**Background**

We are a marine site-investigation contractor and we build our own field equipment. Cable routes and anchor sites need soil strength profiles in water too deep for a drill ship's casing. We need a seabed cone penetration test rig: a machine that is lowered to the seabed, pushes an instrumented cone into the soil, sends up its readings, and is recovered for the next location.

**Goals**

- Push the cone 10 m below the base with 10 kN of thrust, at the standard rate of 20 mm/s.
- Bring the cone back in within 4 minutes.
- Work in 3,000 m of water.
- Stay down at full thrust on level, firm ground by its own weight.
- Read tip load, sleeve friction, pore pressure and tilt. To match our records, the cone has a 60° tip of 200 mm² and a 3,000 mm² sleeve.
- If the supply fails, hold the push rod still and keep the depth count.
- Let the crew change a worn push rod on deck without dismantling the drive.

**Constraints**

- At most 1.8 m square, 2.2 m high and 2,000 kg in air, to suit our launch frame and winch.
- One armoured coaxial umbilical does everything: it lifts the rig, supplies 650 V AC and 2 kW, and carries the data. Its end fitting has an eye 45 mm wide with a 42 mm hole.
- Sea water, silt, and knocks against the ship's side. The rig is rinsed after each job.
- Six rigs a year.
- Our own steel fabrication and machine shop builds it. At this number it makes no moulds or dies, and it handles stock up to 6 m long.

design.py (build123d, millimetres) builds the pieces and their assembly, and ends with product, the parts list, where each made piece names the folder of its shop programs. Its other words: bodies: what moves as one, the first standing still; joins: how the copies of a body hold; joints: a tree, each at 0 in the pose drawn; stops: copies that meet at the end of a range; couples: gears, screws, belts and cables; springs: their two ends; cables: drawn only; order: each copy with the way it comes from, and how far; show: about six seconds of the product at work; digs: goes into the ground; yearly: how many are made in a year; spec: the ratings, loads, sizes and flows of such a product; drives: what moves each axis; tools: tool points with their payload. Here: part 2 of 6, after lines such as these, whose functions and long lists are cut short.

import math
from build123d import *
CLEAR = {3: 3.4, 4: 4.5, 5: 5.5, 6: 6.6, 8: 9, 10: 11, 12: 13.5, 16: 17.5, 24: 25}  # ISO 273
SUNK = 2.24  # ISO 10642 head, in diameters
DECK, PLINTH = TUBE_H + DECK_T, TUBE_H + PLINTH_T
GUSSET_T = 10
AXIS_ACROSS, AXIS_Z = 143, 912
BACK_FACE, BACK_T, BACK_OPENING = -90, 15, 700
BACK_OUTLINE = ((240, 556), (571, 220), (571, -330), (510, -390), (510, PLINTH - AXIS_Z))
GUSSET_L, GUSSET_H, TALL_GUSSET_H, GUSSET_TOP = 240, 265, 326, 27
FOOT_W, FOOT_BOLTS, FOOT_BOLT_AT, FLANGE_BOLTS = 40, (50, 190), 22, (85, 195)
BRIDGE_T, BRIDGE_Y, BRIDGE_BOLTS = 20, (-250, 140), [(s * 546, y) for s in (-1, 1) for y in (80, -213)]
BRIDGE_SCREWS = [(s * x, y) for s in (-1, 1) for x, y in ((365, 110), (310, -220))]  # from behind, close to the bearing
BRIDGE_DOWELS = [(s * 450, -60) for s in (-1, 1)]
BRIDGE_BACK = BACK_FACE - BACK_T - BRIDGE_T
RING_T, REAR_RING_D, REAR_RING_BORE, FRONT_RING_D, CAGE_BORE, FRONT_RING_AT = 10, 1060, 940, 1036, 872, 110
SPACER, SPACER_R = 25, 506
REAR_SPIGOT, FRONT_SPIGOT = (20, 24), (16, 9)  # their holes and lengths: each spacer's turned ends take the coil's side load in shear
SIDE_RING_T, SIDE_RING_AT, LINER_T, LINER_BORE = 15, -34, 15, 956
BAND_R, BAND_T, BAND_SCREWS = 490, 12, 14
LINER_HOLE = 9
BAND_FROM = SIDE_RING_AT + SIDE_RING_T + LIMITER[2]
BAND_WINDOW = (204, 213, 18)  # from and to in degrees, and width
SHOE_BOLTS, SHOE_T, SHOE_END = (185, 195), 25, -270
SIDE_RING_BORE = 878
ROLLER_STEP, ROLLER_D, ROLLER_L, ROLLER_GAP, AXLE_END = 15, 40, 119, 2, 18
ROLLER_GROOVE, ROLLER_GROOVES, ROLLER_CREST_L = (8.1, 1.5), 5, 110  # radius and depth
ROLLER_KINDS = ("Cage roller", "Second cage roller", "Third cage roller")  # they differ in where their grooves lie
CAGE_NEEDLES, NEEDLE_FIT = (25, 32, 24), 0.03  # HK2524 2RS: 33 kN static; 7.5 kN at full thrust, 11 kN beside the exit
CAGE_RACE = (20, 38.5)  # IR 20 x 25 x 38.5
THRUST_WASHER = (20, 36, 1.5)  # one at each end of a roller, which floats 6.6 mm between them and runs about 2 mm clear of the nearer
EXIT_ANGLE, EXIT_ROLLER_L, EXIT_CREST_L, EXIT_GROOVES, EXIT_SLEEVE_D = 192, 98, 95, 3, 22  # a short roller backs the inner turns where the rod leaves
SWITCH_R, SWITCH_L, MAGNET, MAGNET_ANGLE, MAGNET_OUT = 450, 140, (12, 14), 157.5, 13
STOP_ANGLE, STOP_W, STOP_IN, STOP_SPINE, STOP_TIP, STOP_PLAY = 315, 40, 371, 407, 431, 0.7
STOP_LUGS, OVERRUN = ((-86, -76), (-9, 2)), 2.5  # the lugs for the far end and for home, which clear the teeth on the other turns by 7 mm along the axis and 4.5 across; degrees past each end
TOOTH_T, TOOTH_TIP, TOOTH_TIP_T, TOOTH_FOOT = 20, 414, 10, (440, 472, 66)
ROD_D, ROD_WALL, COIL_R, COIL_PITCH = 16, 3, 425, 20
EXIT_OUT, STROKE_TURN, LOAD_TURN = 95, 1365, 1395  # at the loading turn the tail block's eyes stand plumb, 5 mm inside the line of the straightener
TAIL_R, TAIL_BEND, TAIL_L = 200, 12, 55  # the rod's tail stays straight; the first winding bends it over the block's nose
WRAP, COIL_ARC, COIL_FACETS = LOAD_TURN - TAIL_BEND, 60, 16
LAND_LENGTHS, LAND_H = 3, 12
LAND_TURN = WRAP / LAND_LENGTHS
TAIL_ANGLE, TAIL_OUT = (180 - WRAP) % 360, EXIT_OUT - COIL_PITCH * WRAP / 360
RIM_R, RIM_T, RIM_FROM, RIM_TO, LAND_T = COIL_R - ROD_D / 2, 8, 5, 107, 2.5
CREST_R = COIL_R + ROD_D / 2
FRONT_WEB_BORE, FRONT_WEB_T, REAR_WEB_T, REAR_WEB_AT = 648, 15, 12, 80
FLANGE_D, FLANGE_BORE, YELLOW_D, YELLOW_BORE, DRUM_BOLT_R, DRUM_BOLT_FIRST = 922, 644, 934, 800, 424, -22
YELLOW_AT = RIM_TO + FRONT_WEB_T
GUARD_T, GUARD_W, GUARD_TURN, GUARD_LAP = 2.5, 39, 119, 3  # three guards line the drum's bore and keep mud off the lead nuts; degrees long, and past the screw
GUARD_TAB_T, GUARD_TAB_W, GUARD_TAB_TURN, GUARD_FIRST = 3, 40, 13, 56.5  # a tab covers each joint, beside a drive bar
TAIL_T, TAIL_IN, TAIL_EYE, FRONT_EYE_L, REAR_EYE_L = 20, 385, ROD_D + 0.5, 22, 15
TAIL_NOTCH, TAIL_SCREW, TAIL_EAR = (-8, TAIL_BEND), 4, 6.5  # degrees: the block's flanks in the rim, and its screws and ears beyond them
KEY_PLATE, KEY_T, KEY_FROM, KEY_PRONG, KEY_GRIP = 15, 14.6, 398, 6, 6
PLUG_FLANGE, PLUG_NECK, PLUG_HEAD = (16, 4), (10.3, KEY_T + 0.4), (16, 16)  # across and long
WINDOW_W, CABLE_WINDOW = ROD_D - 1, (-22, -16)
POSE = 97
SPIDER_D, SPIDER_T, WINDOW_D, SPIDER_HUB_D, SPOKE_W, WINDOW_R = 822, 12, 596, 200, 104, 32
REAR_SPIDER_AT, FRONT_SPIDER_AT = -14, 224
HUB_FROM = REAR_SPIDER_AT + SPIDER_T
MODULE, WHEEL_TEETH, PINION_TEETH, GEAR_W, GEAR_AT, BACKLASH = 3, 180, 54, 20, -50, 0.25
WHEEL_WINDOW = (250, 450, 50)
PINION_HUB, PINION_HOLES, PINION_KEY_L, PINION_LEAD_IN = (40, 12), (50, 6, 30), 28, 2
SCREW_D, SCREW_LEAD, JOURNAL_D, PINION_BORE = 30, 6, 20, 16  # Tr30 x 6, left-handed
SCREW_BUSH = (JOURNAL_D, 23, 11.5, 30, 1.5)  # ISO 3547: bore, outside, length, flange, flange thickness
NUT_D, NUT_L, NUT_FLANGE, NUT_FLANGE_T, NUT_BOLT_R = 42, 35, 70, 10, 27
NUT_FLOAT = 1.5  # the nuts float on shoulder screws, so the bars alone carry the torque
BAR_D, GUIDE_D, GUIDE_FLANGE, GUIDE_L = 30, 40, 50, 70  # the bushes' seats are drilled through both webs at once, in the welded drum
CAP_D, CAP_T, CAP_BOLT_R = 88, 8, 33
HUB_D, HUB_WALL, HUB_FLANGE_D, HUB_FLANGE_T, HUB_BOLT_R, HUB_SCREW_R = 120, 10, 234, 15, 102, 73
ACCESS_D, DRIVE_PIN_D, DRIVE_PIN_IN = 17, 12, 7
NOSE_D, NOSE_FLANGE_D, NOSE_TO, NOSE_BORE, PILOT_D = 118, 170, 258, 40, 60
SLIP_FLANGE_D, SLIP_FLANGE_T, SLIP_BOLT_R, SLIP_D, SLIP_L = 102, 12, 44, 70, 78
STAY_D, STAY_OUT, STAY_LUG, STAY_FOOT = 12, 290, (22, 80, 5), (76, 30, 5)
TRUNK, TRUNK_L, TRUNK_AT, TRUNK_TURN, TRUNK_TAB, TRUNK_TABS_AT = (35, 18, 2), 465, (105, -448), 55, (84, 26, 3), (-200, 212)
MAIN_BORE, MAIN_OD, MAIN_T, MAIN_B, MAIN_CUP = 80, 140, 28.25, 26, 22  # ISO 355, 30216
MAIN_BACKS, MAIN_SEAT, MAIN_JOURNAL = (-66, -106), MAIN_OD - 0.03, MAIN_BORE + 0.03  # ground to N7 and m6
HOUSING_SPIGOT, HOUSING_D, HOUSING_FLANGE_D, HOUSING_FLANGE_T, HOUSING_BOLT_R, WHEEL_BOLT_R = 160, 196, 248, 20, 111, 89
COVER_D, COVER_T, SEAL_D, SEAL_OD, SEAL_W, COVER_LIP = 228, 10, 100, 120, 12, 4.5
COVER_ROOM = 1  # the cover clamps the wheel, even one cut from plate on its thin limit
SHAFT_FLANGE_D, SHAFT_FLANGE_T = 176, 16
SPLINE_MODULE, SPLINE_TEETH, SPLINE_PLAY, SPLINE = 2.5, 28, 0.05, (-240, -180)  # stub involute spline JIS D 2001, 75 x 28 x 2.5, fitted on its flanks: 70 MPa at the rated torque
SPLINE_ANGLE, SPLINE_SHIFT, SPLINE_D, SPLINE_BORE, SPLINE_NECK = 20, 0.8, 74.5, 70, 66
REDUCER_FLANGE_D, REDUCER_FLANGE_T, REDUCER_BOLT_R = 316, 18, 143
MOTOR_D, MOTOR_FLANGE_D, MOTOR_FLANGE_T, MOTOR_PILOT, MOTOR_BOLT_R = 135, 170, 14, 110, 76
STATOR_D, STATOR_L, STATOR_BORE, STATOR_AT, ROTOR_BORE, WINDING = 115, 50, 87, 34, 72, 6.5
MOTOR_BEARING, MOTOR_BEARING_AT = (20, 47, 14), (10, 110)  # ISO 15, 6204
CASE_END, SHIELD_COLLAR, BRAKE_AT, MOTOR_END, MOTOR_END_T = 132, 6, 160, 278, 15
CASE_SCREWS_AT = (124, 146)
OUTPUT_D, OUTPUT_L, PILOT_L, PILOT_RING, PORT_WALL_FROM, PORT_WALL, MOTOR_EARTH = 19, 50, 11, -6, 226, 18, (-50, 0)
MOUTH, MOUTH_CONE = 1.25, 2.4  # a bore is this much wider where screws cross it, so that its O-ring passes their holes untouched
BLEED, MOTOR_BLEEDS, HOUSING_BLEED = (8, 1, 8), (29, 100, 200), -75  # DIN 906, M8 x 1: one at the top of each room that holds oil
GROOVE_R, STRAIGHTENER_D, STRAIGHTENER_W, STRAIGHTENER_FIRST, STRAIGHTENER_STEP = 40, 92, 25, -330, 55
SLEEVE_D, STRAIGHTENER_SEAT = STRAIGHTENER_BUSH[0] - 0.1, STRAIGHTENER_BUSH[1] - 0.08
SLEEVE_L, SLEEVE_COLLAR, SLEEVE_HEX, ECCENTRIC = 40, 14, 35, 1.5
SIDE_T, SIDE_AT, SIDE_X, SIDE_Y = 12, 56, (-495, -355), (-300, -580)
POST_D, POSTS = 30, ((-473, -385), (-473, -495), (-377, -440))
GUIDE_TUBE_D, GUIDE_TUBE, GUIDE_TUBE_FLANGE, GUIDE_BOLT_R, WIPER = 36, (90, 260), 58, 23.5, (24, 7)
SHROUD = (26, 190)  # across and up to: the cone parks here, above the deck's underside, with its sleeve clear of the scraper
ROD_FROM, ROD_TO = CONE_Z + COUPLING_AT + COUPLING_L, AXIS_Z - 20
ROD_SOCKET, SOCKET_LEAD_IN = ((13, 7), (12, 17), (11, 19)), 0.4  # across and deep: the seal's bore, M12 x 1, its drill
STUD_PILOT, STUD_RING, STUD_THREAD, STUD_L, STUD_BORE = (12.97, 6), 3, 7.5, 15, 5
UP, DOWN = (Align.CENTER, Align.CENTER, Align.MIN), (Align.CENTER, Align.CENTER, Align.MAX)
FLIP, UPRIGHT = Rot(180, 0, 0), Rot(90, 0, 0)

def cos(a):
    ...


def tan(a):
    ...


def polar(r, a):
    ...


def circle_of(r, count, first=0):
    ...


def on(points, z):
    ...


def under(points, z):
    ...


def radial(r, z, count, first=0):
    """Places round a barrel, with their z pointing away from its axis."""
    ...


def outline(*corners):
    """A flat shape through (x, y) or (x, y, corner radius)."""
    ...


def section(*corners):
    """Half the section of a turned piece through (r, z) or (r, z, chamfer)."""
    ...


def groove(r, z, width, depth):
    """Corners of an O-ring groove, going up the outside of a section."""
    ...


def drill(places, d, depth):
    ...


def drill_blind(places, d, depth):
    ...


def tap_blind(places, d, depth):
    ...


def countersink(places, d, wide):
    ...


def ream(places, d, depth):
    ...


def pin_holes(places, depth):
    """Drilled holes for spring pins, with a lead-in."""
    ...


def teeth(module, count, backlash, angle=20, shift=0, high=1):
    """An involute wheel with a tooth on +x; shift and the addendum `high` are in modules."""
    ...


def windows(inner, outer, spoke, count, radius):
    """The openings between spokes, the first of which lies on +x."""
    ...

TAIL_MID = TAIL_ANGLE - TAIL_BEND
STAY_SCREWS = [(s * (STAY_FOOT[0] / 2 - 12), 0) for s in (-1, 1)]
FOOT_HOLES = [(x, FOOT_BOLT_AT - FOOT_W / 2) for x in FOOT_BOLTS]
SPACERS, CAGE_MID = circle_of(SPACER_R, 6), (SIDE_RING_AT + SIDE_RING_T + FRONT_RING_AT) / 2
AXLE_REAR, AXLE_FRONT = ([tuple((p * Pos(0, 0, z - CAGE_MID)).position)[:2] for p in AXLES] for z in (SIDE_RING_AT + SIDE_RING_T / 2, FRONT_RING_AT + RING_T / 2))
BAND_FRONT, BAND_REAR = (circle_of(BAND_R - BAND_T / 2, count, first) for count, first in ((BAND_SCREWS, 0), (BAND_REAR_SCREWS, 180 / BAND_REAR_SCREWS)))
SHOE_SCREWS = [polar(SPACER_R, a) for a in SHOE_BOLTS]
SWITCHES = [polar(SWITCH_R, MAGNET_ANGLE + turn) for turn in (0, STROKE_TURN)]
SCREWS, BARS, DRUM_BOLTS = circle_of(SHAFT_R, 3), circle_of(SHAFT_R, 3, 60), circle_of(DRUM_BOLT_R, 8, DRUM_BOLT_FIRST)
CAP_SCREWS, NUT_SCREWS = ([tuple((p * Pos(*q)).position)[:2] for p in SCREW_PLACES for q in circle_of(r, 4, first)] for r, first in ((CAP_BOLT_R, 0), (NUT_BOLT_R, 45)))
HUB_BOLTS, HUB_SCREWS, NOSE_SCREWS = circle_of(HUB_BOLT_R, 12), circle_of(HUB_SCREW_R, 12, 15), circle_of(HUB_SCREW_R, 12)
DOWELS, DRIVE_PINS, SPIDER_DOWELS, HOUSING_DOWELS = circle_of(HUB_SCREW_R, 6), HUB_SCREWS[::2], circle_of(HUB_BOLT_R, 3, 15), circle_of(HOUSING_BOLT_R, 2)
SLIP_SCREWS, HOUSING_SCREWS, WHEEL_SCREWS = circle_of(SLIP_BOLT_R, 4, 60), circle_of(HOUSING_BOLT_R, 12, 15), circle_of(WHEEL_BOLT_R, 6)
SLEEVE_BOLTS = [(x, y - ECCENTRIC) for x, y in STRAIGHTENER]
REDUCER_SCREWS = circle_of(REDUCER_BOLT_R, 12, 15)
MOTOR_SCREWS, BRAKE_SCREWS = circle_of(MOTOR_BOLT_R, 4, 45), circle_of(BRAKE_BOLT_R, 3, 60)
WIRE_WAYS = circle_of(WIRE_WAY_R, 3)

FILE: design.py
def flat_bar(length, holes):
    with BuildPart() as plate:
        Box(length, FOOT_W, GUSSET_T, align=(Align.MIN, Align.CENTER, Align.MIN))
        drill(on(holes, GUSSET_T), CLEAR[12], GUSSET_T)
    return plate.part


def make_gusset_foot():
    return flat_bar(GUSSET_L, FOOT_HOLES)


def make_gusset_flange():
    return flat_bar(GUSSET_H - GUSSET_T, [(x, 0) for x in FLANGE_BOLTS])


def make_bridge():
    with BuildPart() as bridge:
        with BuildSketch():
            with Locations((0, sum(BRIDGE_Y) / 2)):
                RectangleRounded(2 * BACK_OUTLINE[1][0], BRIDGE_Y[1] - BRIDGE_Y[0], 25)
            Circle(REDUCER_FLANGE_D / 2 + 7)
            Circle(HOUSING_SPIGOT / 2 + 0.3, mode=Mode.SUBTRACT)
        extrude(amount=BRIDGE_T)
        drill(on(BRIDGE_BOLTS + BRIDGE_SCREWS, BRIDGE_T), CLEAR[16], BRIDGE_T)
        pin_holes(on(BRIDGE_DOWELS + HOUSING_DOWELS, BRIDGE_T), BRIDGE_T)
        drill(on(HOUSING_SCREWS + REDUCER_SCREWS, BRIDGE_T), 12, BRIDGE_T)
        drill(on([SPACERS[0], SPACERS[3]], BRIDGE_T), 34, BRIDGE_T)
    return bridge.part


def annulus(d, bore):
    with BuildSketch() as ring:
        Circle(d / 2)
        Circle(bore / 2, mode=Mode.SUBTRACT)
    return ring.sketch


def make_rear_ring():
    with BuildPart() as ring:
        extrude(annulus(REAR_RING_D, REAR_RING_BORE), RING_T)
        drill(on(SPACERS, RING_T), REAR_SPIGOT[0] + 1, RING_T)
    return ring.part


def make_front_ring():
    with BuildPart() as ring:
        extrude(annulus(FRONT_RING_D, CAGE_BORE), RING_T)
        drill(on(SHOE_SCREWS, RING_T), CLEAR[10], RING_T)
        ream(under(SPACERS, 0), FRONT_SPIGOT[0], RING_T)
        drill(on(BAND_FRONT, RING_T), CLEAR[6], RING_T)
        countersink(on(BAND_FRONT, RING_T), CLEAR[6], 6 * SUNK)
        ream(under(AXLE_FRONT, 0), AXLE_END, RING_T)
    return ring.part


SIDE_RING_R = SPACER_R - SPACER / 2


def make_side_ring():
    with BuildPart() as ring:
        extrude(annulus(2 * SIDE_RING_R, SIDE_RING_BORE), SIDE_RING_T)
        drill(on(BAND_REAR, SIDE_RING_T), CLEAR[6], SIDE_RING_T)
        ream(on(AXLE_REAR, SIDE_RING_T), AXLE_END, SIDE_RING_T)
        drill(on(SWITCHES, SIDE_RING_T), 12, SIDE_RING_T)
        tap_blind(radial(SIDE_RING_R, SIDE_RING_T / 2, 6), 8, 14)
    return ring.part


def stop_tooth_outline():
    low, high, wide = TOOTH_FOOT
    meet = ROLLER_STEP / 2 - OVERRUN
    flank = lambda x: x * tan(meet) - STOP_W / 2 / cos(meet)  # lies flat on the lug that meets it
    half = ((TOOTH_TIP, flank(TOOTH_TIP), 1), (low, flank(low), 3), (low, wide / 2, 2), (high, wide / 2, 2))
    return outline(*half[::-1], *[(x, -y, r) for x, y, r in half])


TOOTH_RELIEF = TOOTH_FOOT[0] - 4


def make_stop_tooth():
    with BuildPart() as tooth:  # the far lug passes under its tip a turn before the end
        extrude(stop_tooth_outline(), TOOTH_T)
        Box(TOOTH_RELIEF, TOOTH_FOOT[2], TOOTH_T - TOOTH_TIP_T, align=(Align.MIN, Align.CENTER, Align.MIN), mode=Mode.SUBTRACT)
    return tooth.part


def make_band_liner():
    with BuildPart() as ring:
        extrude(annulus(2 * SIDE_RING_R - 0.6, LINER_BORE), LINER_T)
        drill(on(BAND_REAR, LINER_T), LINER_HOLE, LINER_T)
    return ring.part


def sector(start, end, r):
    return outline((0, 0), polar(r, start), polar(r, end))


def make_band():
    wide = FRONT_RING_AT - BAND_FROM
    with BuildPart() as band:
        extrude(annulus(2 * BAND_R, 2 * (BAND_R - BAND_T)), wide)
        extrude(Pos(0, 0, EXIT_OUT - BAND_FROM) * sector(*BAND_WINDOW[:2], 2 * BAND_R), BAND_WINDOW[2] / 2, both=True, mode=Mode.SUBTRACT)
        tap_blind(on(BAND_FRONT, wide), 6, 9)
        tap_blind(under(BAND_REAR, 0), 6, 13)
    return band.part


SPACER_L = FRONT_RING_AT - BACK_FACE - RING_T
SPIGOT_PLAY = (0.06, 0.15)  # at the rear and at the front


def make_spacer():
    (rear, front), top = ((d - play) / 2 for (d, _), play in zip((REAR_SPIGOT, FRONT_SPIGOT), SPIGOT_PLAY)), SPACER_L + FRONT_SPIGOT[1]
    with BuildPart() as bar:
        Box(SPACER, SPACER, SPACER_L, align=UP)
        revolve(section((0, -REAR_SPIGOT[1]), (rear, -REAR_SPIGOT[1], 0.8), (rear, 0), (front, SPACER_L), (front, top, 0.8), (0, top)), Axis.Z)
        tap_blind([Pos(0, 0, top)], 10, 25)
        tap_blind([Pos(0, 0, -REAR_SPIGOT[1]) * FLIP], 12, 25)
        drill(radial(SPACER / 2, SIDE_RING_AT + SIDE_RING_T / 2 - BACK_FACE - RING_T, 1), CLEAR[8], SPACER)
    return bar.part


AXLE_HALF = FRONT_RING_AT - CAGE_MID - 0.2
WASHER_AT, AXLE_BACK = AXLE_HALF - THRUST_WASHER[2], SIDE_RING_AT - CAGE_MID - 0.1
RACE_AT = WASHER_AT - CAGE_RACE[1]
ROLLER_SEAT, ROLLER_SEAT_L, AXLE_JOURNAL = CAGE_NEEDLES[1] - NEEDLE_FIT, CAGE_NEEDLES[2] + 0.5, CAGE_RACE[0] - 0.03
GROOVE_STEP = COIL_PITCH / (2 * len(ROLLER_KINDS))


def leaving_turn(angle):
    """Where the coil's foremost turn, drawn on, would cross an axle at that angle."""
    return EXIT_OUT + COIL_PITCH * (angle - 180) / 360 - CAGE_MID


EXIT_ROLLER_AT = leaving_turn(EXIT_ANGLE) - EXIT_GROOVES * COIL_PITCH - GROOVE_STEP / 2
EXIT_COLLAR_AT = WASHER_AT + 2 * EXIT_ROLLER_AT  # the roller floats as far forward as back
EXIT_RACE_AT = EXIT_COLLAR_AT - CAGE_RACE[1]


def cage_axle(race_at, shoulder):
    """The front journal runs from race_at to shoulder."""
    r, journal, pin = CAGE_NEEDLES[0] / 2 - 0.1, AXLE_JOURNAL / 2, AXLE_END / 2 - 0.075
    with BuildPart() as axle:  # the room round it is packed with grease once, at assembly, so no air is shut in
        revolve(section((0, AXLE_BACK), (pin, AXLE_BACK, 0.8), (pin, -AXLE_HALF), (journal, -AXLE_HALF, 0.3), (journal, -RACE_AT), (r, -RACE_AT, 0.5), (r, race_at, 0.5), (journal, race_at),
                        (journal, shoulder, 0.3), (pin, shoulder), (pin, AXLE_HALF + RING_T, 0.8), (0, AXLE_HALF + RING_T)), Axis.Z)
    return axle.part


def make_cage_axle():
    return cage_axle(RACE_AT, AXLE_HALF)


def make_exit_axle():
    return cage_axle(EXIT_RACE_AT, EXIT_COLLAR_AT)


def make_exit_collar():
    bore, sleeve, rim = AXLE_END / 2, EXIT_SLEEVE_D / 2, THRUST_WASHER[1] / 2
    with BuildPart() as collar:  # the exit roller's front thrust face; the leaving rod passes 1 mm from its sleeve
        revolve(section((bore, EXIT_COLLAR_AT, 0.3), (rim, EXIT_COLLAR_AT), (rim, EXIT_COLLAR_AT + 1), (sleeve, EXIT_COLLAR_AT + 5), (sleeve, AXLE_HALF, 0.5), (bore, AXLE_HALF, 0.3)), Axis.Z)
    return collar.part


def roller_grooves(kind, count=ROLLER_GROOVES):
    """(radius of the centre, z, radius) of the foremost grooves."""
    return [(ROLLER_D / 2 + ROLLER_GROOVE[0], (kind + 0.5) * GROOVE_STEP + (k - ROLLER_GROOVES // 2) * COIL_PITCH, ROLLER_GROOVE[0]) for k in range(ROLLER_GROOVES - count, ROLLER_GROOVES)]


def cage_roller(grooves, length=ROLLER_L, crest_length=ROLLER_CREST_L):
    r, seat, bore, end, crest = ROLLER_D / 2, ROLLER_SEAT / 2, CAGE_NEEDLES[0] / 2 + 1, length / 2, crest_length / 2
    with BuildPart() as roller:  # it floats along its races and follows the rod, so it puts no end thrust on the drum
        revolve(section((seat, -end, 0.5), (r, -end, 1), (r, -crest), (r + ROLLER_GROOVE[1], -crest, 0.5), (r + ROLLER_GROOVE[1], crest, 0.5), (r, crest), (r, end, 1), (seat, end, 0.5),
                        (seat, end - ROLLER_SEAT_L), (bore, end - ROLLER_SEAT_L), (bore, ROLLER_SEAT_L - end), (seat, ROLLER_SEAT_L - end)), Axis.Z)
        for centre, z, radius in grooves:
            with Locations((0, 0, z)):
                Torus(centre, radius, mode=Mode.SUBTRACT)
    return roller.part


def make_cage_roller():
    return cage_roller(roller_grooves(0))


def make_second_cage_roller():
    return cage_roller(roller_grooves(1))


def make_third_cage_roller():
    return cage_roller(roller_grooves(2))


def make_exit_roller():
    return cage_roller(roller_grooves(0, EXIT_GROOVES), EXIT_ROLLER_L, EXIT_CREST_L)


def roller_on(axle, angle):
    """The kind of roller whose grooves, one way round or the other, lie nearest the coil at that angle, and its place."""
    step = math.floor(leaving_turn(angle) / GROOVE_STEP)
    phase = (step + len(ROLLER_KINDS)) % (2 * len(ROLLER_KINDS)) - len(ROLLER_KINDS) + 0.5
    return ROLLER_KINDS[int(abs(phase))], axle * Pos(0, 0, leaving_turn(angle) - (step + 0.5) * GROOVE_STEP) * (FLIP if phase < 0 else Pos())


def make_exit_shoe():
    back = -CREST_R - 0.5
    with BuildPart() as shoe:  # backs the rod where it leaves the band
        with BuildSketch():
            add(outline((-FRONT_RING_D / 2 + 2, -24), (-FRONT_RING_D / 2 + 13, -140), (back - 22, SHOE_END, 4), (back, SHOE_END, 4), (back, -24)))
            Circle(BAND_R + 1, mode=Mode.SUBTRACT)
        extrude(amount=SHOE_T)
        drill(on(SHOE_SCREWS, SHOE_T), 10, SHOE_T)
    return shoe.part


# ---- Straightener

def straightener_side(posts):
    with BuildPart() as side:
        with BuildSketch():
            with Locations((sum(SIDE_X) / 2, sum(SIDE_Y) / 2)):
                RectangleRounded(SIDE_X[1] - SIDE_X[0], SIDE_Y[0] - SIDE_Y[1], 10)
            Circle(FRONT_RING_D / 2 + 2, mode=Mode.SUBTRACT)
        extrude(amount=SIDE_T)
        drill(on(SLEEVE_BOLTS, SIDE_T), 12.2, SIDE_T)
        if posts:
            drill(on(posts, SIDE_T), CLEAR[12], SIDE_T)
    return side.part


def make_straightener_back():
    return straightener_side(POSTS)


def make_straightener_front():
    return straightener_side(None)


def make_post():
    with BuildPart() as post:
        Cylinder(POST_D / 2, SIDE_AT - BACK_FACE, align=UP)
        tap_blind([Pos(0, 0, SIDE_AT - BACK_FACE), FLIP], 12, 24)
    return post.part


def make_roller_sleeve():
    with BuildPart() as sleeve:  # turned by its hexagon, it sets the roller into the rod; its bolt then clamps it
        with BuildSketch():
            RegularPolygon(SLEEVE_HEX / 2, 6, major_radius=False)
        extrude(amount=SLEEVE_COLLAR)
        revolve(section((0, 0), (SLEEVE_D / 2, 0), (SLEEVE_D / 2, SLEEVE_L, 0.5), (0, SLEEVE_L)), Axis.Z)
        drill(on([(0, -ECCENTRIC)], SLEEVE_L), 12.2, SLEEVE_L)
    return sleeve.part


def make_straightener_roller():
    half, seat = STRAIGHTENER_W / 2, STRAIGHTENER_SEAT / 2
    with BuildPart() as roller:
        revolve(section((seat, -half, 0.5), (STRAIGHTENER_D / 2, -half, 0.5), (STRAIGHTENER_D / 2, half, 0.5), (seat, half, 0.5)), Axis.Z)
        Torus(GROOVE_R + ROD_D / 2 + 0.2, ROD_D / 2 + 0.2, mode=Mode.SUBTRACT)
    return roller.part


def make_guide_tube():
    r, (low, high), bore, (shroud, seat) = GUIDE_TUBE_D / 2, GUIDE_TUBE, ROD_D / 2 + 0.25, SHROUD
    with BuildPart() as guide:
        revolve(section((shroud / 2, low), (r, low, 1), (r, PLINTH), (GUIDE_TUBE_FLANGE / 2, PLINTH, 0.5), (GUIDE_TUBE_FLANGE / 2, PLINTH + 12, 0.5), (r, PLINTH + 12), (r, high, 1),
                        (bore, high, 2), (bore, seat + WIPER[1]), (WIPER[0] / 2, seat + WIPER[1]), (WIPER[0] / 2, seat), (shroud / 2, seat)), Axis.Z)
        drill(on(circle_of(GUIDE_BOLT_R, 3, 180), PLINTH + 12), CLEAR[5], 12)
    return guide.part


# ---- Drum and rod

def helix(r, start, turn, z):
    """A right-handed line round the drum from the angle start, in lengths of half a turn at most."""
    count = math.ceil(turn / 180)
    step = turn / count
    return [Rot(0, 0, start + k * step) * Pos(0, 0, z + COIL_PITCH * k * step / 360) for k in range(count)], Edge.make_helix(COIL_PITCH, COIL_PITCH * step / 360, r)


def wound(shape, r, start, turn, z):
    places, line = helix(r, start, turn, z)
    length = Solid.sweep(Plane(line @ 0, x_dir=(1, 0, 0), z_dir=(0, 1, 0)) * shape.face(), line, is_frenet=True)
    ends = sorted(length.faces(), key=lambda f: f.area)[:2]
    first, last = sorted(ends, key=lambda f: (f.center() - line @ 0).length)
    skin = [p * f for p in places for f in length.faces() if f not in ends]
    return Solid(Shell([places[0] * first, *skin, places[-1] * last])).fix()


def rod_socket(place):
    """The reamed seal bore and M12 x 1 thread in an end of the rod."""
    drill_blind([place], *ROD_SOCKET[2])
    drill([place], *ROD_SOCKET[1])
    drill([place], *ROD_SOCKET[0])
    countersink([place], ROD_SOCKET[0][0], ROD_SOCKET[0][0] + 2 * SOCKET_LEAD_IN)


TAIL_CENTRE = polar(COIL_R - TAIL_R, TAIL_BEND)
TAIL_END = Pos(TAIL_CENTRE[0] + TAIL_R, TAIL_CENTRE[1] - TAIL_L) * UPRIGHT
TAIL_ON_DRUM = Rot(0, 0, TAIL_MID) * Pos(0, 0, TAIL_OUT)


def make_rod_coil():
    # One length of bought tube as the drum has wound it, with the cone's cable inside. Its leading end moves with the cone and is drawn apart as the Rod
    tail, lead_in = TAIL_ON_DRUM * TAIL_END, WRAP % COIL_ARC  # over this angle it takes up the drum's lead
    with BuildLine() as line:
        arc = CenterArc(TAIL_CENTRE, TAIL_R, 0, TAIL_BEND)
        for a in range(lead_in, WRAP + 1, COIL_ARC):
            arc = TangentArc(arc @ 1, (*polar(COIL_R, TAIL_BEND + a), COIL_PITCH * (a - lead_in / 2) / 360), tangent=arc % 1)
    with BuildPart() as coil:
        with BuildSketch(tail * Pos(0, 0, -TAIL_L)):  # the tube is round; its ten metres of hidden turns are drawn in facets to keep the model light
            RegularPolygon(ROD_D / 2, COIL_FACETS)
            RegularPolygon(ROD_D / 2 - ROD_WALL, COIL_FACETS // 2, mode=Mode.SUBTRACT)
        sweep(path=TAIL_ON_DRUM * line.wire())
        extrude(tail * annulus(ROD_D, ROD_D - 2 * ROD_WALL), -TAIL_L)
        rod_socket(tail)
    return coil.part


def make_rod():
    with BuildPart() as tube:
        extrude(annulus(ROD_D, ROD_D - 2 * ROD_WALL), ROD_TO - ROD_FROM)
        rod_socket(FLIP)
    return tube.part


def rod_stud(z, way):
    """Corners of a stud for such a socket, from its shoulder at z to its bore: a pilot with the O-ring's groove, a relief, the thread."""
    (pilot, long), thread = STUD_PILOT, ROD_SOCKET[1][0] / 2
    corners = ((pilot / 2, 0), *groove(pilot / 2, STUD_RING, 2, 1.185), (pilot / 2, long), (thread - 0.75, long), (thread - 0.75, STUD_THREAD), (thread, STUD_THREAD), (thread, STUD_L, 0.6), (STUD_BORE / 2, STUD_L))
    return [(r, z + way * along, *edge) for r, along, *edge in corners]


PLUG_HEAD_AT = PLUG_FLANGE[1] + PLUG_NECK[1]
PLUG_END = PLUG_HEAD_AT + PLUG_HEAD[1]


def make_tail_plug():
    flange, neck, head = (d / 2 for d, _ in (PLUG_FLANGE, PLUG_NECK, PLUG_HEAD))
    with BuildPart() as plug:  # shuts the rod's bore; the tail key straddles its neck, and the penetrator seals on its turned end
        revolve(section(*rod_stud(0, -1)[::-1], (flange, 0), (flange, PLUG_FLANGE[1]), (neck, PLUG_FLANGE[1]), (neck, PLUG_HEAD_AT), (head, PLUG_HEAD_AT), (head, PLUG_END, 0.5), (STUD_BORE / 2, PLUG_END)), Axis.Z)
        tap_blind([Pos(0, 0, PLUG_END)], 8, 10)
        drill_blind(radial(flange, PLUG_FLANGE[1] / 2, 1), 2.5, 2.5)  # for a hook spanner
    return plug.part


def land(start, turn):
    """Flat bar, wound on edge behind the rod from `start` degrees after its tail."""
    with BuildSketch() as bar:
        Rectangle(LAND_H, LAND_T)
    with BuildPart() as rib:  # parts the turns
        add(wound(bar.sketch, RIM_R + LAND_H / 2, TAIL_ANGLE + start, turn, TAIL_OUT + COIL_PITCH * (start / 360 - 0.5)))
    return rib.part


TAIL_LAND_TURN = 360 - (TAIL_NOTCH[1] - TAIL_NOTCH[0]) - 1  # it ends short of the tail block


def make_tail_land():
    return land(0, TAIL_LAND_TURN)


def make_groove_land():
    return land(360, LAND_TURN)


RIM_WINDOW, RIM_NOTCH = ([TAIL_MID + a for a in ends] for ends in (CABLE_WINDOW, TAIL_NOTCH))
NOTCH_DEPTH = TAIL_OUT + TAIL_T / 2 + 0.5 - RIM_FROM
MAGNET_SEAT = radial(RIM_R, MAGNET_OUT, 1, MAGNET_ANGLE)[0]
TAIL_SCREW_ANGLES = (TAIL_NOTCH[0] - TAIL_SCREW, TAIL_NOTCH[1] + TAIL_SCREW)
TAIL_SCREWS = [Rot(0, 0, a) * Pos(TAIL_IN, 0) * Rot(0, -90, 0) for a in TAIL_SCREW_ANGLES]


def make_drum_rim():
    with BuildPart() as rim:
        extrude(annulus(2 * RIM_R, 2 * (RIM_R - RIM_T)), RIM_TO - RIM_FROM)
        extrude(Pos(0, 0, TAIL_OUT - RIM_FROM) * sector(*RIM_WINDOW, 2 * RIM_R), WINDOW_W / 2, both=True, mode=Mode.SUBTRACT)
        extrude(sector(*RIM_NOTCH, 2 * RIM_R), NOTCH_DEPTH, mode=Mode.SUBTRACT)
        seats = [MAGNET_SEAT] + [radial(RIM_R, TAIL_OUT, 1, TAIL_MID + a)[0] for a in TAIL_SCREW_ANGLES]
        drill([Pos(0, 0, -RIM_FROM) * seat for seat in seats], 8, 2 * RIM_T)
    return rim.part


def make_stop_bar():
    (a, b), (c, d) = STOP_LUGS
    with BuildPart() as bar:  # a notch in the rear spider backs whichever lug is at work
        with BuildSketch(Plane.XZ):
            Polygon((STOP_IN, a), (STOP_TIP, a), (STOP_TIP, b), (STOP_SPINE, b), (STOP_SPINE, c), (STOP_TIP, c), (STOP_TIP, d), (STOP_SPINE, d), (STOP_SPINE, REAR_WEB_AT), (STOP_IN, REAR_WEB_AT), align=None)
        extrude(amount=STOP_W / 2, both=True)
    return bar.part

GUARD_R = FRONT_WEB_BORE / 2
GUARD_SCREW_AT, GUARD_MID = RIM_TO + FRONT_WEB_T / 2, (REAR_WEB_AT + REAR_WEB_T + YELLOW_AT + RING_T) / 2
GUARD_PLACES = [Rot(0, 0, GUARD_FIRST + 120 * k) for k in range(3)]
GUARD_SEAT = Pos(GUARD_R - GUARD_T - GUARD_TAB_T, 0) * Rot(0, -90, 0)


def curved_strip(outer, thick, wide, start, turn, hole_at):
    """A rolled strip from the angle start, with a screw's hole on +x at the height hole_at."""
    with BuildPart() as plate:
        revolve(Rot(0, 0, start) * section((outer - thick, 0), (outer, 0), (outer, wide), (outer - thick, wide)), Axis.Z, turn)
        drill(radial(outer, hole_at, 1), CLEAR[5], 2 * thick)
    return plate.part


GUARD = (GUARD_R, GUARD_T, GUARD_W, -GUARD_LAP, GUARD_TURN, GUARD_SCREW_AT - GUARD_MID + GUARD_W / 2)
GUARD_TAB = (GUARD_R - GUARD_T, GUARD_TAB_T, GUARD_TAB_W, -GUARD_TAB_TURN / 2, GUARD_TAB_TURN, GUARD_TAB_W / 2)


def make_nut_guard():
    return curved_strip(*GUARD)


def make_guard_tab():
    return curved_strip(*GUARD_TAB)


def make_front_web():
    with BuildPart() as web:
        extrude(annulus(2 * CREST_R, FRONT_WEB_BORE), FRONT_WEB_T)
        tap_blind([p * Pos(0, 0, FRONT_WEB_T / 2) * GUARD_SEAT for p in GUARD_PLACES], 5, 14)
        drill(on(BARS, FRONT_WEB_T), GUIDE_D, FRONT_WEB_T)
        drill(on(SCREWS, FRONT_WEB_T), SCREW_D + 4, FRONT_WEB_T)
        drill(on(DRUM_BOLTS, FRONT_WEB_T), 10, FRONT_WEB_T)
    return web.part


def make_rear_web():
    with BuildPart() as web:
        extrude(annulus(2 * (RIM_R - RIM_T) - 0.4, FLANGE_BORE), REAR_WEB_T)
        drill(on(BARS, REAR_WEB_T), GUIDE_D, REAR_WEB_T)
        drill(on(SCREWS, REAR_WEB_T), NUT_D + NUT_FLOAT, REAR_WEB_T)
        drill(on(NUT_SCREWS, REAR_WEB_T), 6, REAR_WEB_T)
    return web.part


def make_yellow_ring():
    with BuildPart() as ring:
        extrude(annulus(YELLOW_D, YELLOW_BORE), RING_T)
        drill(on(DRUM_BOLTS, RING_T), CLEAR[10], RING_T)
    return ring.part


def make_drum_flange():
    with BuildPart() as flange:
        extrude(annulus(FLANGE_D, FLANGE_BORE), RING_T)
        drill(on(BARS + SCREWS, RING_T), SCREW_D + 4, RING_T)
        drill(on(DRUM_BOLTS, RING_T), CLEAR[10], RING_T)
    return flange.part


def make_guide_bush():
    r, bore, top = GUIDE_D / 2 - 0.05, BAR_D / 2 + 0.2, YELLOW_AT + RING_T
    with BuildPart() as bush:  # its flange is shut in behind the drum's flange
        revolve(section((bore, top - GUIDE_L, 0.5), (r, top - GUIDE_L, 1), (r, YELLOW_AT), (GUIDE_FLANGE / 2, YELLOW_AT), (GUIDE_FLANGE / 2, top, 0.5), (bore, top, 0.5)), Axis.Z)
    return bush.part


TAIL_X, TAIL_Y, _ = TAIL_END.position
KEY_FRONT, KEY_REAR, KEY_SLOT = TAIL_Y - PLUG_FLANGE[1], TAIL_Y - PLUG_HEAD_AT, PLUG_NECK[0] + 0.3
KEY_SCREW = Pos(TAIL_IN, (KEY_FRONT + KEY_REAR) / 2) * Rot(0, -90, 0)
EYES = ((KEY_REAR - REAR_EYE_L, KEY_REAR), (KEY_FRONT, KEY_FRONT + FRONT_EYE_L))


def tail_block_outline():
    bed, root, inside = TAIL_X - TAIL_EYE / 2 - 0.2, RIM_R - 2 * RIM_T, RIM_R - RIM_T
    (rear, front), ears = (TAIL_NOTCH[0] + 0.03, TAIL_NOTCH[1] - 0.03), (TAIL_NOTCH[0] - TAIL_EAR, TAIL_NOTCH[1] + TAIL_EAR)
    seat = lambda screw, a: polar(TAIL_IN / cos(a - screw), a)  # on the flat under that screw's head
    with BuildSketch() as eyes:
        for start, end in EYES:
            add(outline((root, start), (CREST_R, start), (CREST_R, end), (root, end)))
        Circle(CREST_R - 1, mode=Mode.INTERSECT)
    with BuildSketch() as shape:
        add(outline(*[seat(screw, a) for screw, a in zip(TAIL_SCREW_ANGLES[:1] * 2 + TAIL_SCREW_ANGLES[1:] * 2, (ears[0], TAIL_SCREW_ANGLES[0] / 2, TAIL_SCREW_ANGLES[1] / 2, ears[1]))][::-1],
                    polar(2 * RIM_R, ears[0]), polar(2 * RIM_R, ears[1])))
        Circle(inside, mode=Mode.INTERSECT)
        with BuildLine():
            Polyline(polar(RIM_R, front), polar(root, front), polar(root, rear), (bed, bed * tan(rear)), (bed, EYES[1][1]), (TAIL_X - ROD_D / 2, TAIL_CENTRE[1]))
            RadiusArc((TAIL_X - ROD_D / 2, TAIL_CENTRE[1]), polar(RIM_R, front), ROD_D / 2 - TAIL_R)
        make_face()
        add(eyes.sketch)
        add(outline((KEY_FROM, KEY_REAR), (CREST_R, KEY_REAR), (CREST_R, KEY_FRONT), (KEY_FROM, KEY_FRONT)), mode=Mode.SUBTRACT)
    return shape.sketch


def make_tail_block():
    # Its flanks bear on the rim's notch. Two closed eyes take the coil's outward throw and the first bend, the key between them the thrust
    with BuildPart() as block:
        extrude(tail_block_outline(), TAIL_T / 2, both=True)
        drill([Pos(TAIL_X, EYES[0][0]) * UPRIGHT], TAIL_EYE, EYES[1][1] - EYES[0][0])
        drill(TAIL_SCREWS, CLEAR[8], RIM_R - TAIL_IN)
        drill([KEY_SCREW], CLEAR[6], KEY_FROM - TAIL_IN)
    return block.part


def tail_key_outline():
    with BuildSketch() as fork:
        add(outline(*[(x, y, 1) for x, y in ((KEY_FROM - TAIL_X, -TAIL_T / 2 - KEY_GRIP), (KEY_SLOT / 2 + KEY_PRONG, -TAIL_T / 2 - KEY_GRIP), (KEY_SLOT / 2 + KEY_PRONG, TAIL_T / 2), (KEY_FROM - TAIL_X, TAIL_T / 2))]))
        with Locations((0, TAIL_T / 2)):
            SlotCenterToCenter(TAIL_T, KEY_SLOT, 90, mode=Mode.SUBTRACT)
    return fork.sketch


def make_tail_key():
    with BuildPart() as key:  # slides in from behind, across the plug's neck; its faces see 240 MPa at the drive's peak
        extrude(tail_key_outline(), KEY_T)
        tap_blind([Pos(KEY_FROM - TAIL_X, 0, KEY_T / 2) * Rot(0, -90, 0)], 6, 9)
    return key.part


# ---- Carousel

def spider(bore):
    with BuildSketch() as plate:
        add(annulus(SPIDER_D, bore))
        add(windows(SPIDER_HUB_D if bore < SHAFT_FLANGE_D else HUB_FLANGE_D + 6, WINDOW_D, SPOKE_W, 3, WINDOW_R), mode=Mode.SUBTRACT)
    return plate.sketch


def make_front_spider():
    with BuildPart() as plate:
        extrude(spider(NOSE_D + 0.4), SPIDER_T)
        ream(under(SCREWS, 0), SCREW_BUSH[1], SPIDER_T)
        ream(under(BARS, 0), JOURNAL_D, SPIDER_T)
        drill(on(CAP_SCREWS, SPIDER_T), 6, SPIDER_T)
        drill(on(NOSE_SCREWS, SPIDER_T), CLEAR[6], SPIDER_T)
        drill_blind(under(DRIVE_PINS, 0), DRIVE_PIN_D, DRIVE_PIN_IN)
    return plate.part


def make_rear_spider():
    with BuildPart() as plate:
        extrude(spider(SHAFT_FLANGE_D + 1), SPIDER_T)
        ream(on(SCREWS, SPIDER_T), SCREW_BUSH[1], SPIDER_T)
        ream(on(BARS, SPIDER_T), JOURNAL_D, SPIDER_T)
        drill(on(HUB_BOLTS, SPIDER_T), 10, SPIDER_T)
        pin_holes(under(SPIDER_DOWELS, 0), SPIDER_T)
        with Locations(Rot(0, 0, STOP_ANGLE - POSE) * Pos(STOP_IN - 1, 0)):
            Box(SPIDER_D, STOP_W + 2 * STOP_PLAY, SPIDER_T, align=(Align.MIN, Align.CENTER, Align.MIN), mode=Mode.SUBTRACT)
    return plate.part


BAR_WAY, BAR_PIN, BAR_PIN_L = BAR_D - 0.1, JOURNAL_D - 0.04, 11
BAR_ENDS = (HUB_FROM - BAR_PIN_L, FRONT_SPIDER_AT + BAR_PIN_L)


def make_drive_bar():
    r, pin, (low, high) = BAR_WAY / 2, BAR_PIN / 2, BAR_ENDS
    with BuildPart() as bar:
        revolve(section((0, low), (pin, low, 0.8), (pin, HUB_FROM), (r, HUB_FROM, 1), (r, FRONT_SPIDER_AT, 1), (pin, FRONT_SPIDER_AT), (pin, high, 0.8), (0, high)), Axis.Z)
        tap_blind([Pos(0, 0, high), Pos(0, 0, low) * FLIP], 12, 24)
    return bar.part


def make_drive_pin():
    head, shank = ACCESS_D / 2 - 0.075, DRIVE_PIN_D / 2 - 0.025
    with BuildPart() as pin:  # takes the front spider's torque past its small screws
        revolve(section((0, -12), (head, -12, 1), (head, 0), (shank, 0), (shank, DRIVE_PIN_IN - 0.2, 0.3), (0, DRIVE_PIN_IN - 0.2)), Axis.Z)
    return pin.part


def make_shaft_cap():
    with BuildPart() as cap:
        revolve(section((12, 0, 0.5), (CAP_D / 2, 0, 0.5), (CAP_D / 2, CAP_T, 2), (23, CAP_T), (15, CAP_T + 10), (6, CAP_T + 10), (6, CAP_T + 16, 1), (0, CAP_T + 16), (0, 6), (12, 6)), Axis.Z)
        drill(on(circle_of(CAP_BOLT_R, 4), CAP_T), CLEAR[6], CAP_T)
    return cap.part


HUB_TUBE = (HUB_FROM + HUB_FLANGE_T, FRONT_SPIDER_AT - HUB_FLANGE_T)
HUB_HOLE = (60 - POSE, 45, 22)  # angle, out and diameter of the cone cable's way out


def hub_flange_section(left=0):
    """`left` stays on the face and in the pilot until the hub is welded."""
    spigot, top, face, pilot = HUB_D / 2 - HUB_WALL - 0.2, HUB_TUBE[0], HUB_FROM - left, PILOT_D / 2 - left
    return section((pilot, face, 1 + 2 * left), (HUB_FLANGE_D / 2, face, 0.5 + left), (HUB_FLANGE_D / 2, top, 1), (spigot, top), (spigot, top + 5, 1), (pilot, top + 5, 0.5 + left))


def make_hub_flange():
    with BuildPart() as flange:
        revolve(hub_flange_section(), Axis.Z)
        drill(on(HUB_BOLTS + HUB_SCREWS, HUB_TUBE[0]), CLEAR[10], HUB_FLANGE_T)
        pin_holes(under(DOWELS + SPIDER_DOWELS, HUB_FROM), HUB_FLANGE_T)
    return flange.part


def make_hub_tube():
    with BuildPart() as tube:
        extrude(annulus(HUB_D, HUB_D - 2 * HUB_WALL), HUB_TUBE[1] - HUB_TUBE[0])
        drill(radial(HUB_D / 2, HUB_HOLE[1] - HUB_TUBE[0], 1, HUB_HOLE[0]), HUB_HOLE[2], 2 * HUB_WALL)
    return tube.part


def make_hub_nose():
    spigot, low = HUB_D / 2 - HUB_WALL - 0.2, HUB_TUBE[1]
    with BuildPart() as nose:
        revolve(section((NOSE_BORE / 2, low - 5, 0.5), (spigot, low - 5, 1), (spigot, low), (NOSE_FLANGE_D / 2, low, 1), (NOSE_FLANGE_D / 2, FRONT_SPIDER_AT, 0.5), (NOSE_D / 2, FRONT_SPIDER_AT),
                        (NOSE_D / 2, NOSE_TO, 1), (NOSE_BORE / 2, NOSE_TO, 1)), Axis.Z)
        drill(on(NOSE_SCREWS, FRONT_SPIDER_AT), 6, HUB_FLANGE_T)
        drill(on(HUB_SCREWS, FRONT_SPIDER_AT), ACCESS_D, HUB_FLANGE_T)  # the hub's screws go through, then the drive pins enter
        tap_blind(on(SLIP_SCREWS, NOSE_TO), 5, 11)
    return nose.part


def make_fixed_wheel():
    with BuildPart() as wheel:
        with BuildSketch():
            add(teeth(MODULE, WHEEL_TEETH, BACKLASH))
            Circle(HOUSING_SPIGOT / 2 + 0.15, mode=Mode.SUBTRACT)
            add(windows(*WHEEL_WINDOW, 6, 20), mode=Mode.SUBTRACT)
        extrude(amount=GEAR_W)
        drill(on(WHEEL_SCREWS, GEAR_W), CLEAR[8], GEAR_W)
    return wheel.part


def keyway(d, width, depth, length, z=0):
    """A hub's keyway on +x, to DIN 6885."""
    with Locations((0, 0, z)):
        Box(d / 2 + depth, width, length, align=(Align.MIN, Align.CENTER, Align.MIN), mode=Mode.SUBTRACT)


def key_seat(d, width, depth, length, z):
    """A shaft's closed keyway on +x, to DIN 6885."""
    with BuildSketch(Plane((d / 2 - depth, 0, z), x_dir=(0, 0, 1), z_dir=(1, 0, 0))) as slot:
        SlotOverall(length, width)
    extrude(slot.sketch, depth, mode=Mode.SUBTRACT)


def pinion_section():
    tip, bore, (hub, long) = MODULE * (PINION_TEETH / 2 + 1), PINION_BORE / 2, PINION_HUB
    return section((bore, -long, 0.5), (hub / 2, -long, 1), (hub / 2, 0), (tip - 2.5 * MODULE, 0), (tip, PINION_LEAD_IN), (tip, GEAR_W), (bore, GEAR_W, 0.5))


def make_pinion():
    with BuildPart() as pinion:  # the teeth's rear ends are bevelled to find the wheel; the key sees 70 MPa at 30 N m
        extrude(teeth(MODULE, PINION_TEETH, BACKLASH), GEAR_W, both=True)
        revolve(pinion_section(), Axis.Z, mode=Mode.INTERSECT)
        drill(on(circle_of(*PINION_HOLES[:2]), GEAR_W), PINION_HOLES[2], GEAR_W)
        keyway(PINION_BORE, 5, 2.3, GEAR_W + PINION_HUB[1], -PINION_HUB[1])
    return pinion.part


STAY_TOP = AXIS_Z - SLIP_D / 2 - 8 - STAY_LUG[1]


def make_stay():
    with BuildPart() as stay:
        Cylinder(STAY_D / 2, STAY_TOP - DECK - STAY_FOOT[2], align=UP)
    return stay.part


def small_plate(size, holes, d):
    with BuildPart() as plate:
        with BuildSketch():
            RectangleRounded(*size[:2], 3)
        extrude(amount=size[2])
        drill(on(holes, size[2]), d, size[2])
    return plate.part


def make_stay_foot():
    return small_plate(STAY_FOOT, STAY_SCREWS, CLEAR[6])


STAY_LUG_SCREWS = [(0, STAY_LUG[1] / 2 - y) for y in (10, 24)]


def make_stay_lug():
    return small_plate(STAY_LUG, STAY_LUG_SCREWS, CLEAR[6])


def make_trunk():
    wide, high, wall = TRUNK
    with BuildPart() as trunk:
        with BuildSketch(Plane.YZ):
            RectangleRounded(wide, high, 3)
            RectangleRounded(wide - 2 * wall, high - 2 * wall, 3 - wall, mode=Mode.SUBTRACT)
        extrude(amount=TRUNK_L / 2, both=True)
    return trunk.part


def make_trunk_tab():
    return small_plate(TRUNK_TAB, [(s * (TRUNK_TAB[0] / 2 - 12), 0) for s in (-1, 1)], CLEAR[6])


# ---- Main bearing and motor

GEAR_FRONT, BRIDGE_FACE = GEAR_AT + GEAR_W, BACK_FACE - BACK_T
HOUSING_END, COVER_END = BRIDGE_BACK - 12, GEAR_FRONT - 9
NUT_AT = MAIN_BACKS[1] - MAIN_T


def on_top(r, *heights):
    """Places on the upper side of a barrel that lies along z."""
    return [radial(r, z, 1, 90)[0] for z in heights]


def make_bearing_housing():
    spigot, seat, body, flange = HOUSING_SPIGOT / 2 - 0.03, MAIN_SEAT / 2, HOUSING_D / 2, HOUSING_FLANGE_D / 2
    with BuildPart() as housing:
        revolve(section((seat, HOUSING_END, 1), (spigot, HOUSING_END, 1), *groove(spigot, HOUSING_END + 6, 4.15, 2.45), (spigot, BRIDGE_FACE), (flange, BRIDGE_FACE, 1), (flange, BRIDGE_FACE + HOUSING_FLANGE_T, 1),
                        (body, BRIDGE_FACE + HOUSING_FLANGE_T), (body, GEAR_AT, 0.5), (spigot, GEAR_AT), (spigot, GEAR_FRONT - COVER_ROOM, 1), (seat, GEAR_FRONT - COVER_ROOM, 0.8),
                        (seat, MAIN_BACKS[0]), (seat - 6, MAIN_BACKS[0]), (seat - 6, MAIN_BACKS[1]), (seat, MAIN_BACKS[1])), Axis.Z)
        drill(on(HOUSING_SCREWS, BRIDGE_FACE + HOUSING_FLANGE_T), CLEAR[12], HOUSING_FLANGE_T)
        pin_holes(under(HOUSING_DOWELS, BRIDGE_FACE), HOUSING_FLANGE_T)
        tap_blind([Rot(0, 0, POSE) * p for p in on(WHEEL_SCREWS, GEAR_AT)], 8, 18)
        drill(on_top(body, HOUSING_BLEED), BLEED[0] - BLEED[1], body - seat + 10)
        drill(on_top(body, HOUSING_BLEED), BLEED[0], BLEED[2] + 3)
    return housing.part


def make_seal_cover():
    # The seal goes in and comes out from the front, with the cover left on. Three long M10 screws in the shaft's flange jack the shaft out against the cover,
    # whose lip strips the front cone by its inner ring, so no roller or screw takes that force
    spigot, top, pocket, lip = MAIN_SEAT / 2 - 0.03, GEAR_FRONT + COVER_T, SEAL_OD / 2, SEAL_D / 2 + 1
    floor = top - SEAL_W
    with BuildPart() as cover:
        revolve(section((pocket, COVER_END, 0.5), (spigot, COVER_END, 0.8), *groove(spigot, COVER_END + 4.5, 4.15, 2.45), (spigot, GEAR_FRONT), (COVER_D / 2, GEAR_FRONT, 0.5), (COVER_D / 2, top, 1),
                        (pocket, top, 1), (pocket, floor), (lip, floor, 0.5), (lip, floor - COVER_LIP, 0.5), (pocket, floor - COVER_LIP)), Axis.Z)
        drill(on(WHEEL_SCREWS, top), CLEAR[8], COVER_T)
        countersink(on(WHEEL_SCREWS, top), CLEAR[8], 8 * SUNK)
    return cover.part


MAIN_THREAD, MAIN_LEAD_IN = (NUT_AT - 19, NUT_AT + 2), 1.5


def main_shaft_section(end):
    """end: the diameter under the spline's teeth, or that of their blank."""
    r, neck, flange = MAIN_BORE / 2, SPLINE_NECK / 2, HUB_FROM - SHAFT_FLANGE_T
    return section((0, SPLINE[0]), (end / 2, SPLINE[0]), (end / 2, SPLINE[1]), (neck, SPLINE[1]), (neck, MAIN_THREAD[0]), (r, MAIN_THREAD[0], MAIN_LEAD_IN), *groove(r, MAIN_THREAD[1] + 2.5, 5, 1.6)[:3],
                   (MAIN_JOURNAL / 2, MAIN_THREAD[1] + 5), (MAIN_JOURNAL / 2, MAIN_BACKS[0] + MAIN_T), (SEAL_D / 2, MAIN_BACKS[0] + MAIN_T, 1.5),
                   (SEAL_D / 2, flange), (SHAFT_FLANGE_D / 2, flange, 1), (SHAFT_FLANGE_D / 2, HUB_FROM, 1), (PILOT_D / 2 - 0.03, HUB_FROM), (PILOT_D / 2 - 0.03, HUB_FROM + 8, 1), (0, HUB_FROM + 8))


def make_main_shaft():
    # The neck sees 220 MPa at the rated torque. The hob cuts the spline's gaps 0.6 deeper than the standard asks
    with BuildPart() as shaft:
        revolve(main_shaft_section(SPLINE_NECK + 1), Axis.Z)
        extrude(Pos(0, 0, SPLINE[0]) * teeth(SPLINE_MODULE, SPLINE_TEETH, SPLINE_PLAY, SPLINE_ANGLE, SPLINE_SHIFT, (SPLINE_D / SPLINE_MODULE - SPLINE_TEETH) / 2 - SPLINE_SHIFT), SPLINE[1] - SPLINE[0])
        drill(on(HUB_SCREWS, HUB_FROM), 10, SHAFT_FLANGE_T)
        pin_holes(on(DOWELS, HUB_FROM), SHAFT_FLANGE_T)
    return shaft.part


MOTOR_BORE, CASE_SCREWS = STATOR_D / 2 + 0.025, 6
SHIELD_RINGS = (MOTOR_BEARING_AT[1] + 5, BRAKE_AT - 5)


def mouth(r, face, ring):
    """Corners of a bore, from its wider mouth at `face` to the land in which an O-ring sits at `ring`."""
    way = math.copysign(1, face - ring)
    return (r + MOUTH, face, 0.5), (r + MOUTH, ring + way * (2.2 + MOUTH_CONE)), (r, ring + way * 2.2)


def make_motor_case():
    seat, front, pilot = MOTOR_BEARING[1] / 2, MOTOR_BEARING_AT[0], MOTOR_PILOT / 2 - 0.03
    with BuildPart() as case:
        revolve(section((17.5, -PILOT_L, 0.8), (pilot, -PILOT_L, 0.8), *groove(pilot, PILOT_RING, 4.15, 2.45), (pilot, 0), (MOTOR_FLANGE_D / 2, 0, 0.5), (MOTOR_FLANGE_D / 2, MOTOR_FLANGE_T, 1), (MOTOR_D / 2, MOTOR_FLANGE_T), (MOTOR_D / 2, CASE_END, 0.5),
                        *mouth(MOTOR_BORE, CASE_END, SHIELD_RINGS[0]), (MOTOR_BORE, STATOR_AT), (STATOR_D / 2 - 1.8, STATOR_AT), (STATOR_D / 2 - 1.8, front + MOTOR_BEARING[2]), (seat, front + MOTOR_BEARING[2], 0.8), (seat, front), (17.5, front)), Axis.Z)
        drill(on(MOTOR_SCREWS, MOTOR_FLANGE_T), CLEAR[8], MOTOR_FLANGE_T)
        drill(radial(MOTOR_D / 2, CASE_SCREWS_AT[0], CASE_SCREWS, 30), CLEAR[5], 12)
        drill(on_top(MOTOR_D / 2, *MOTOR_BLEEDS[:2]), BLEED[0], 14)
    return case.part


def make_bearing_shield():
    r, low, seat = STATOR_D / 2 - 0.025, MOTOR_BEARING_AT[1], MOTOR_BEARING[1] / 2
    step, front, rear = r + MOUTH, SHIELD_RINGS[0] + 5, SHIELD_RINGS[1] - 5
    with BuildPart() as shield:
        revolve(section((seat, low, 0.8), (r, low, 1), *groove(r, SHIELD_RINGS[0], 4.15, 2.45), (r, front), (step, front, 0.5), (step, CASE_END), (MOTOR_D / 2, CASE_END, 0.5), (MOTOR_D / 2, CASE_END + SHIELD_COLLAR, 0.5),
                        (step, CASE_END + SHIELD_COLLAR), (step, rear, 0.5), (r, rear), *groove(r, SHIELD_RINGS[1], 4.15, 2.45), (r, BRAKE_AT, 1), (17.5, BRAKE_AT, 0.5),
                        (17.5, low + MOTOR_BEARING[2] + 0.2), (seat, low + MOTOR_BEARING[2] + 0.2)), Axis.Z)
        tap_blind([p for z in CASE_SCREWS_AT for p in radial(step, z, CASE_SCREWS, 30)], 5, 9)
        tap_blind(on([*BRAKE_SCREWS, MOTOR_EARTH], BRAKE_AT), 4, 12)
        drill(on(WIRE_WAYS, BRAKE_AT), 9, BRAKE_AT - low)
    return shield.part
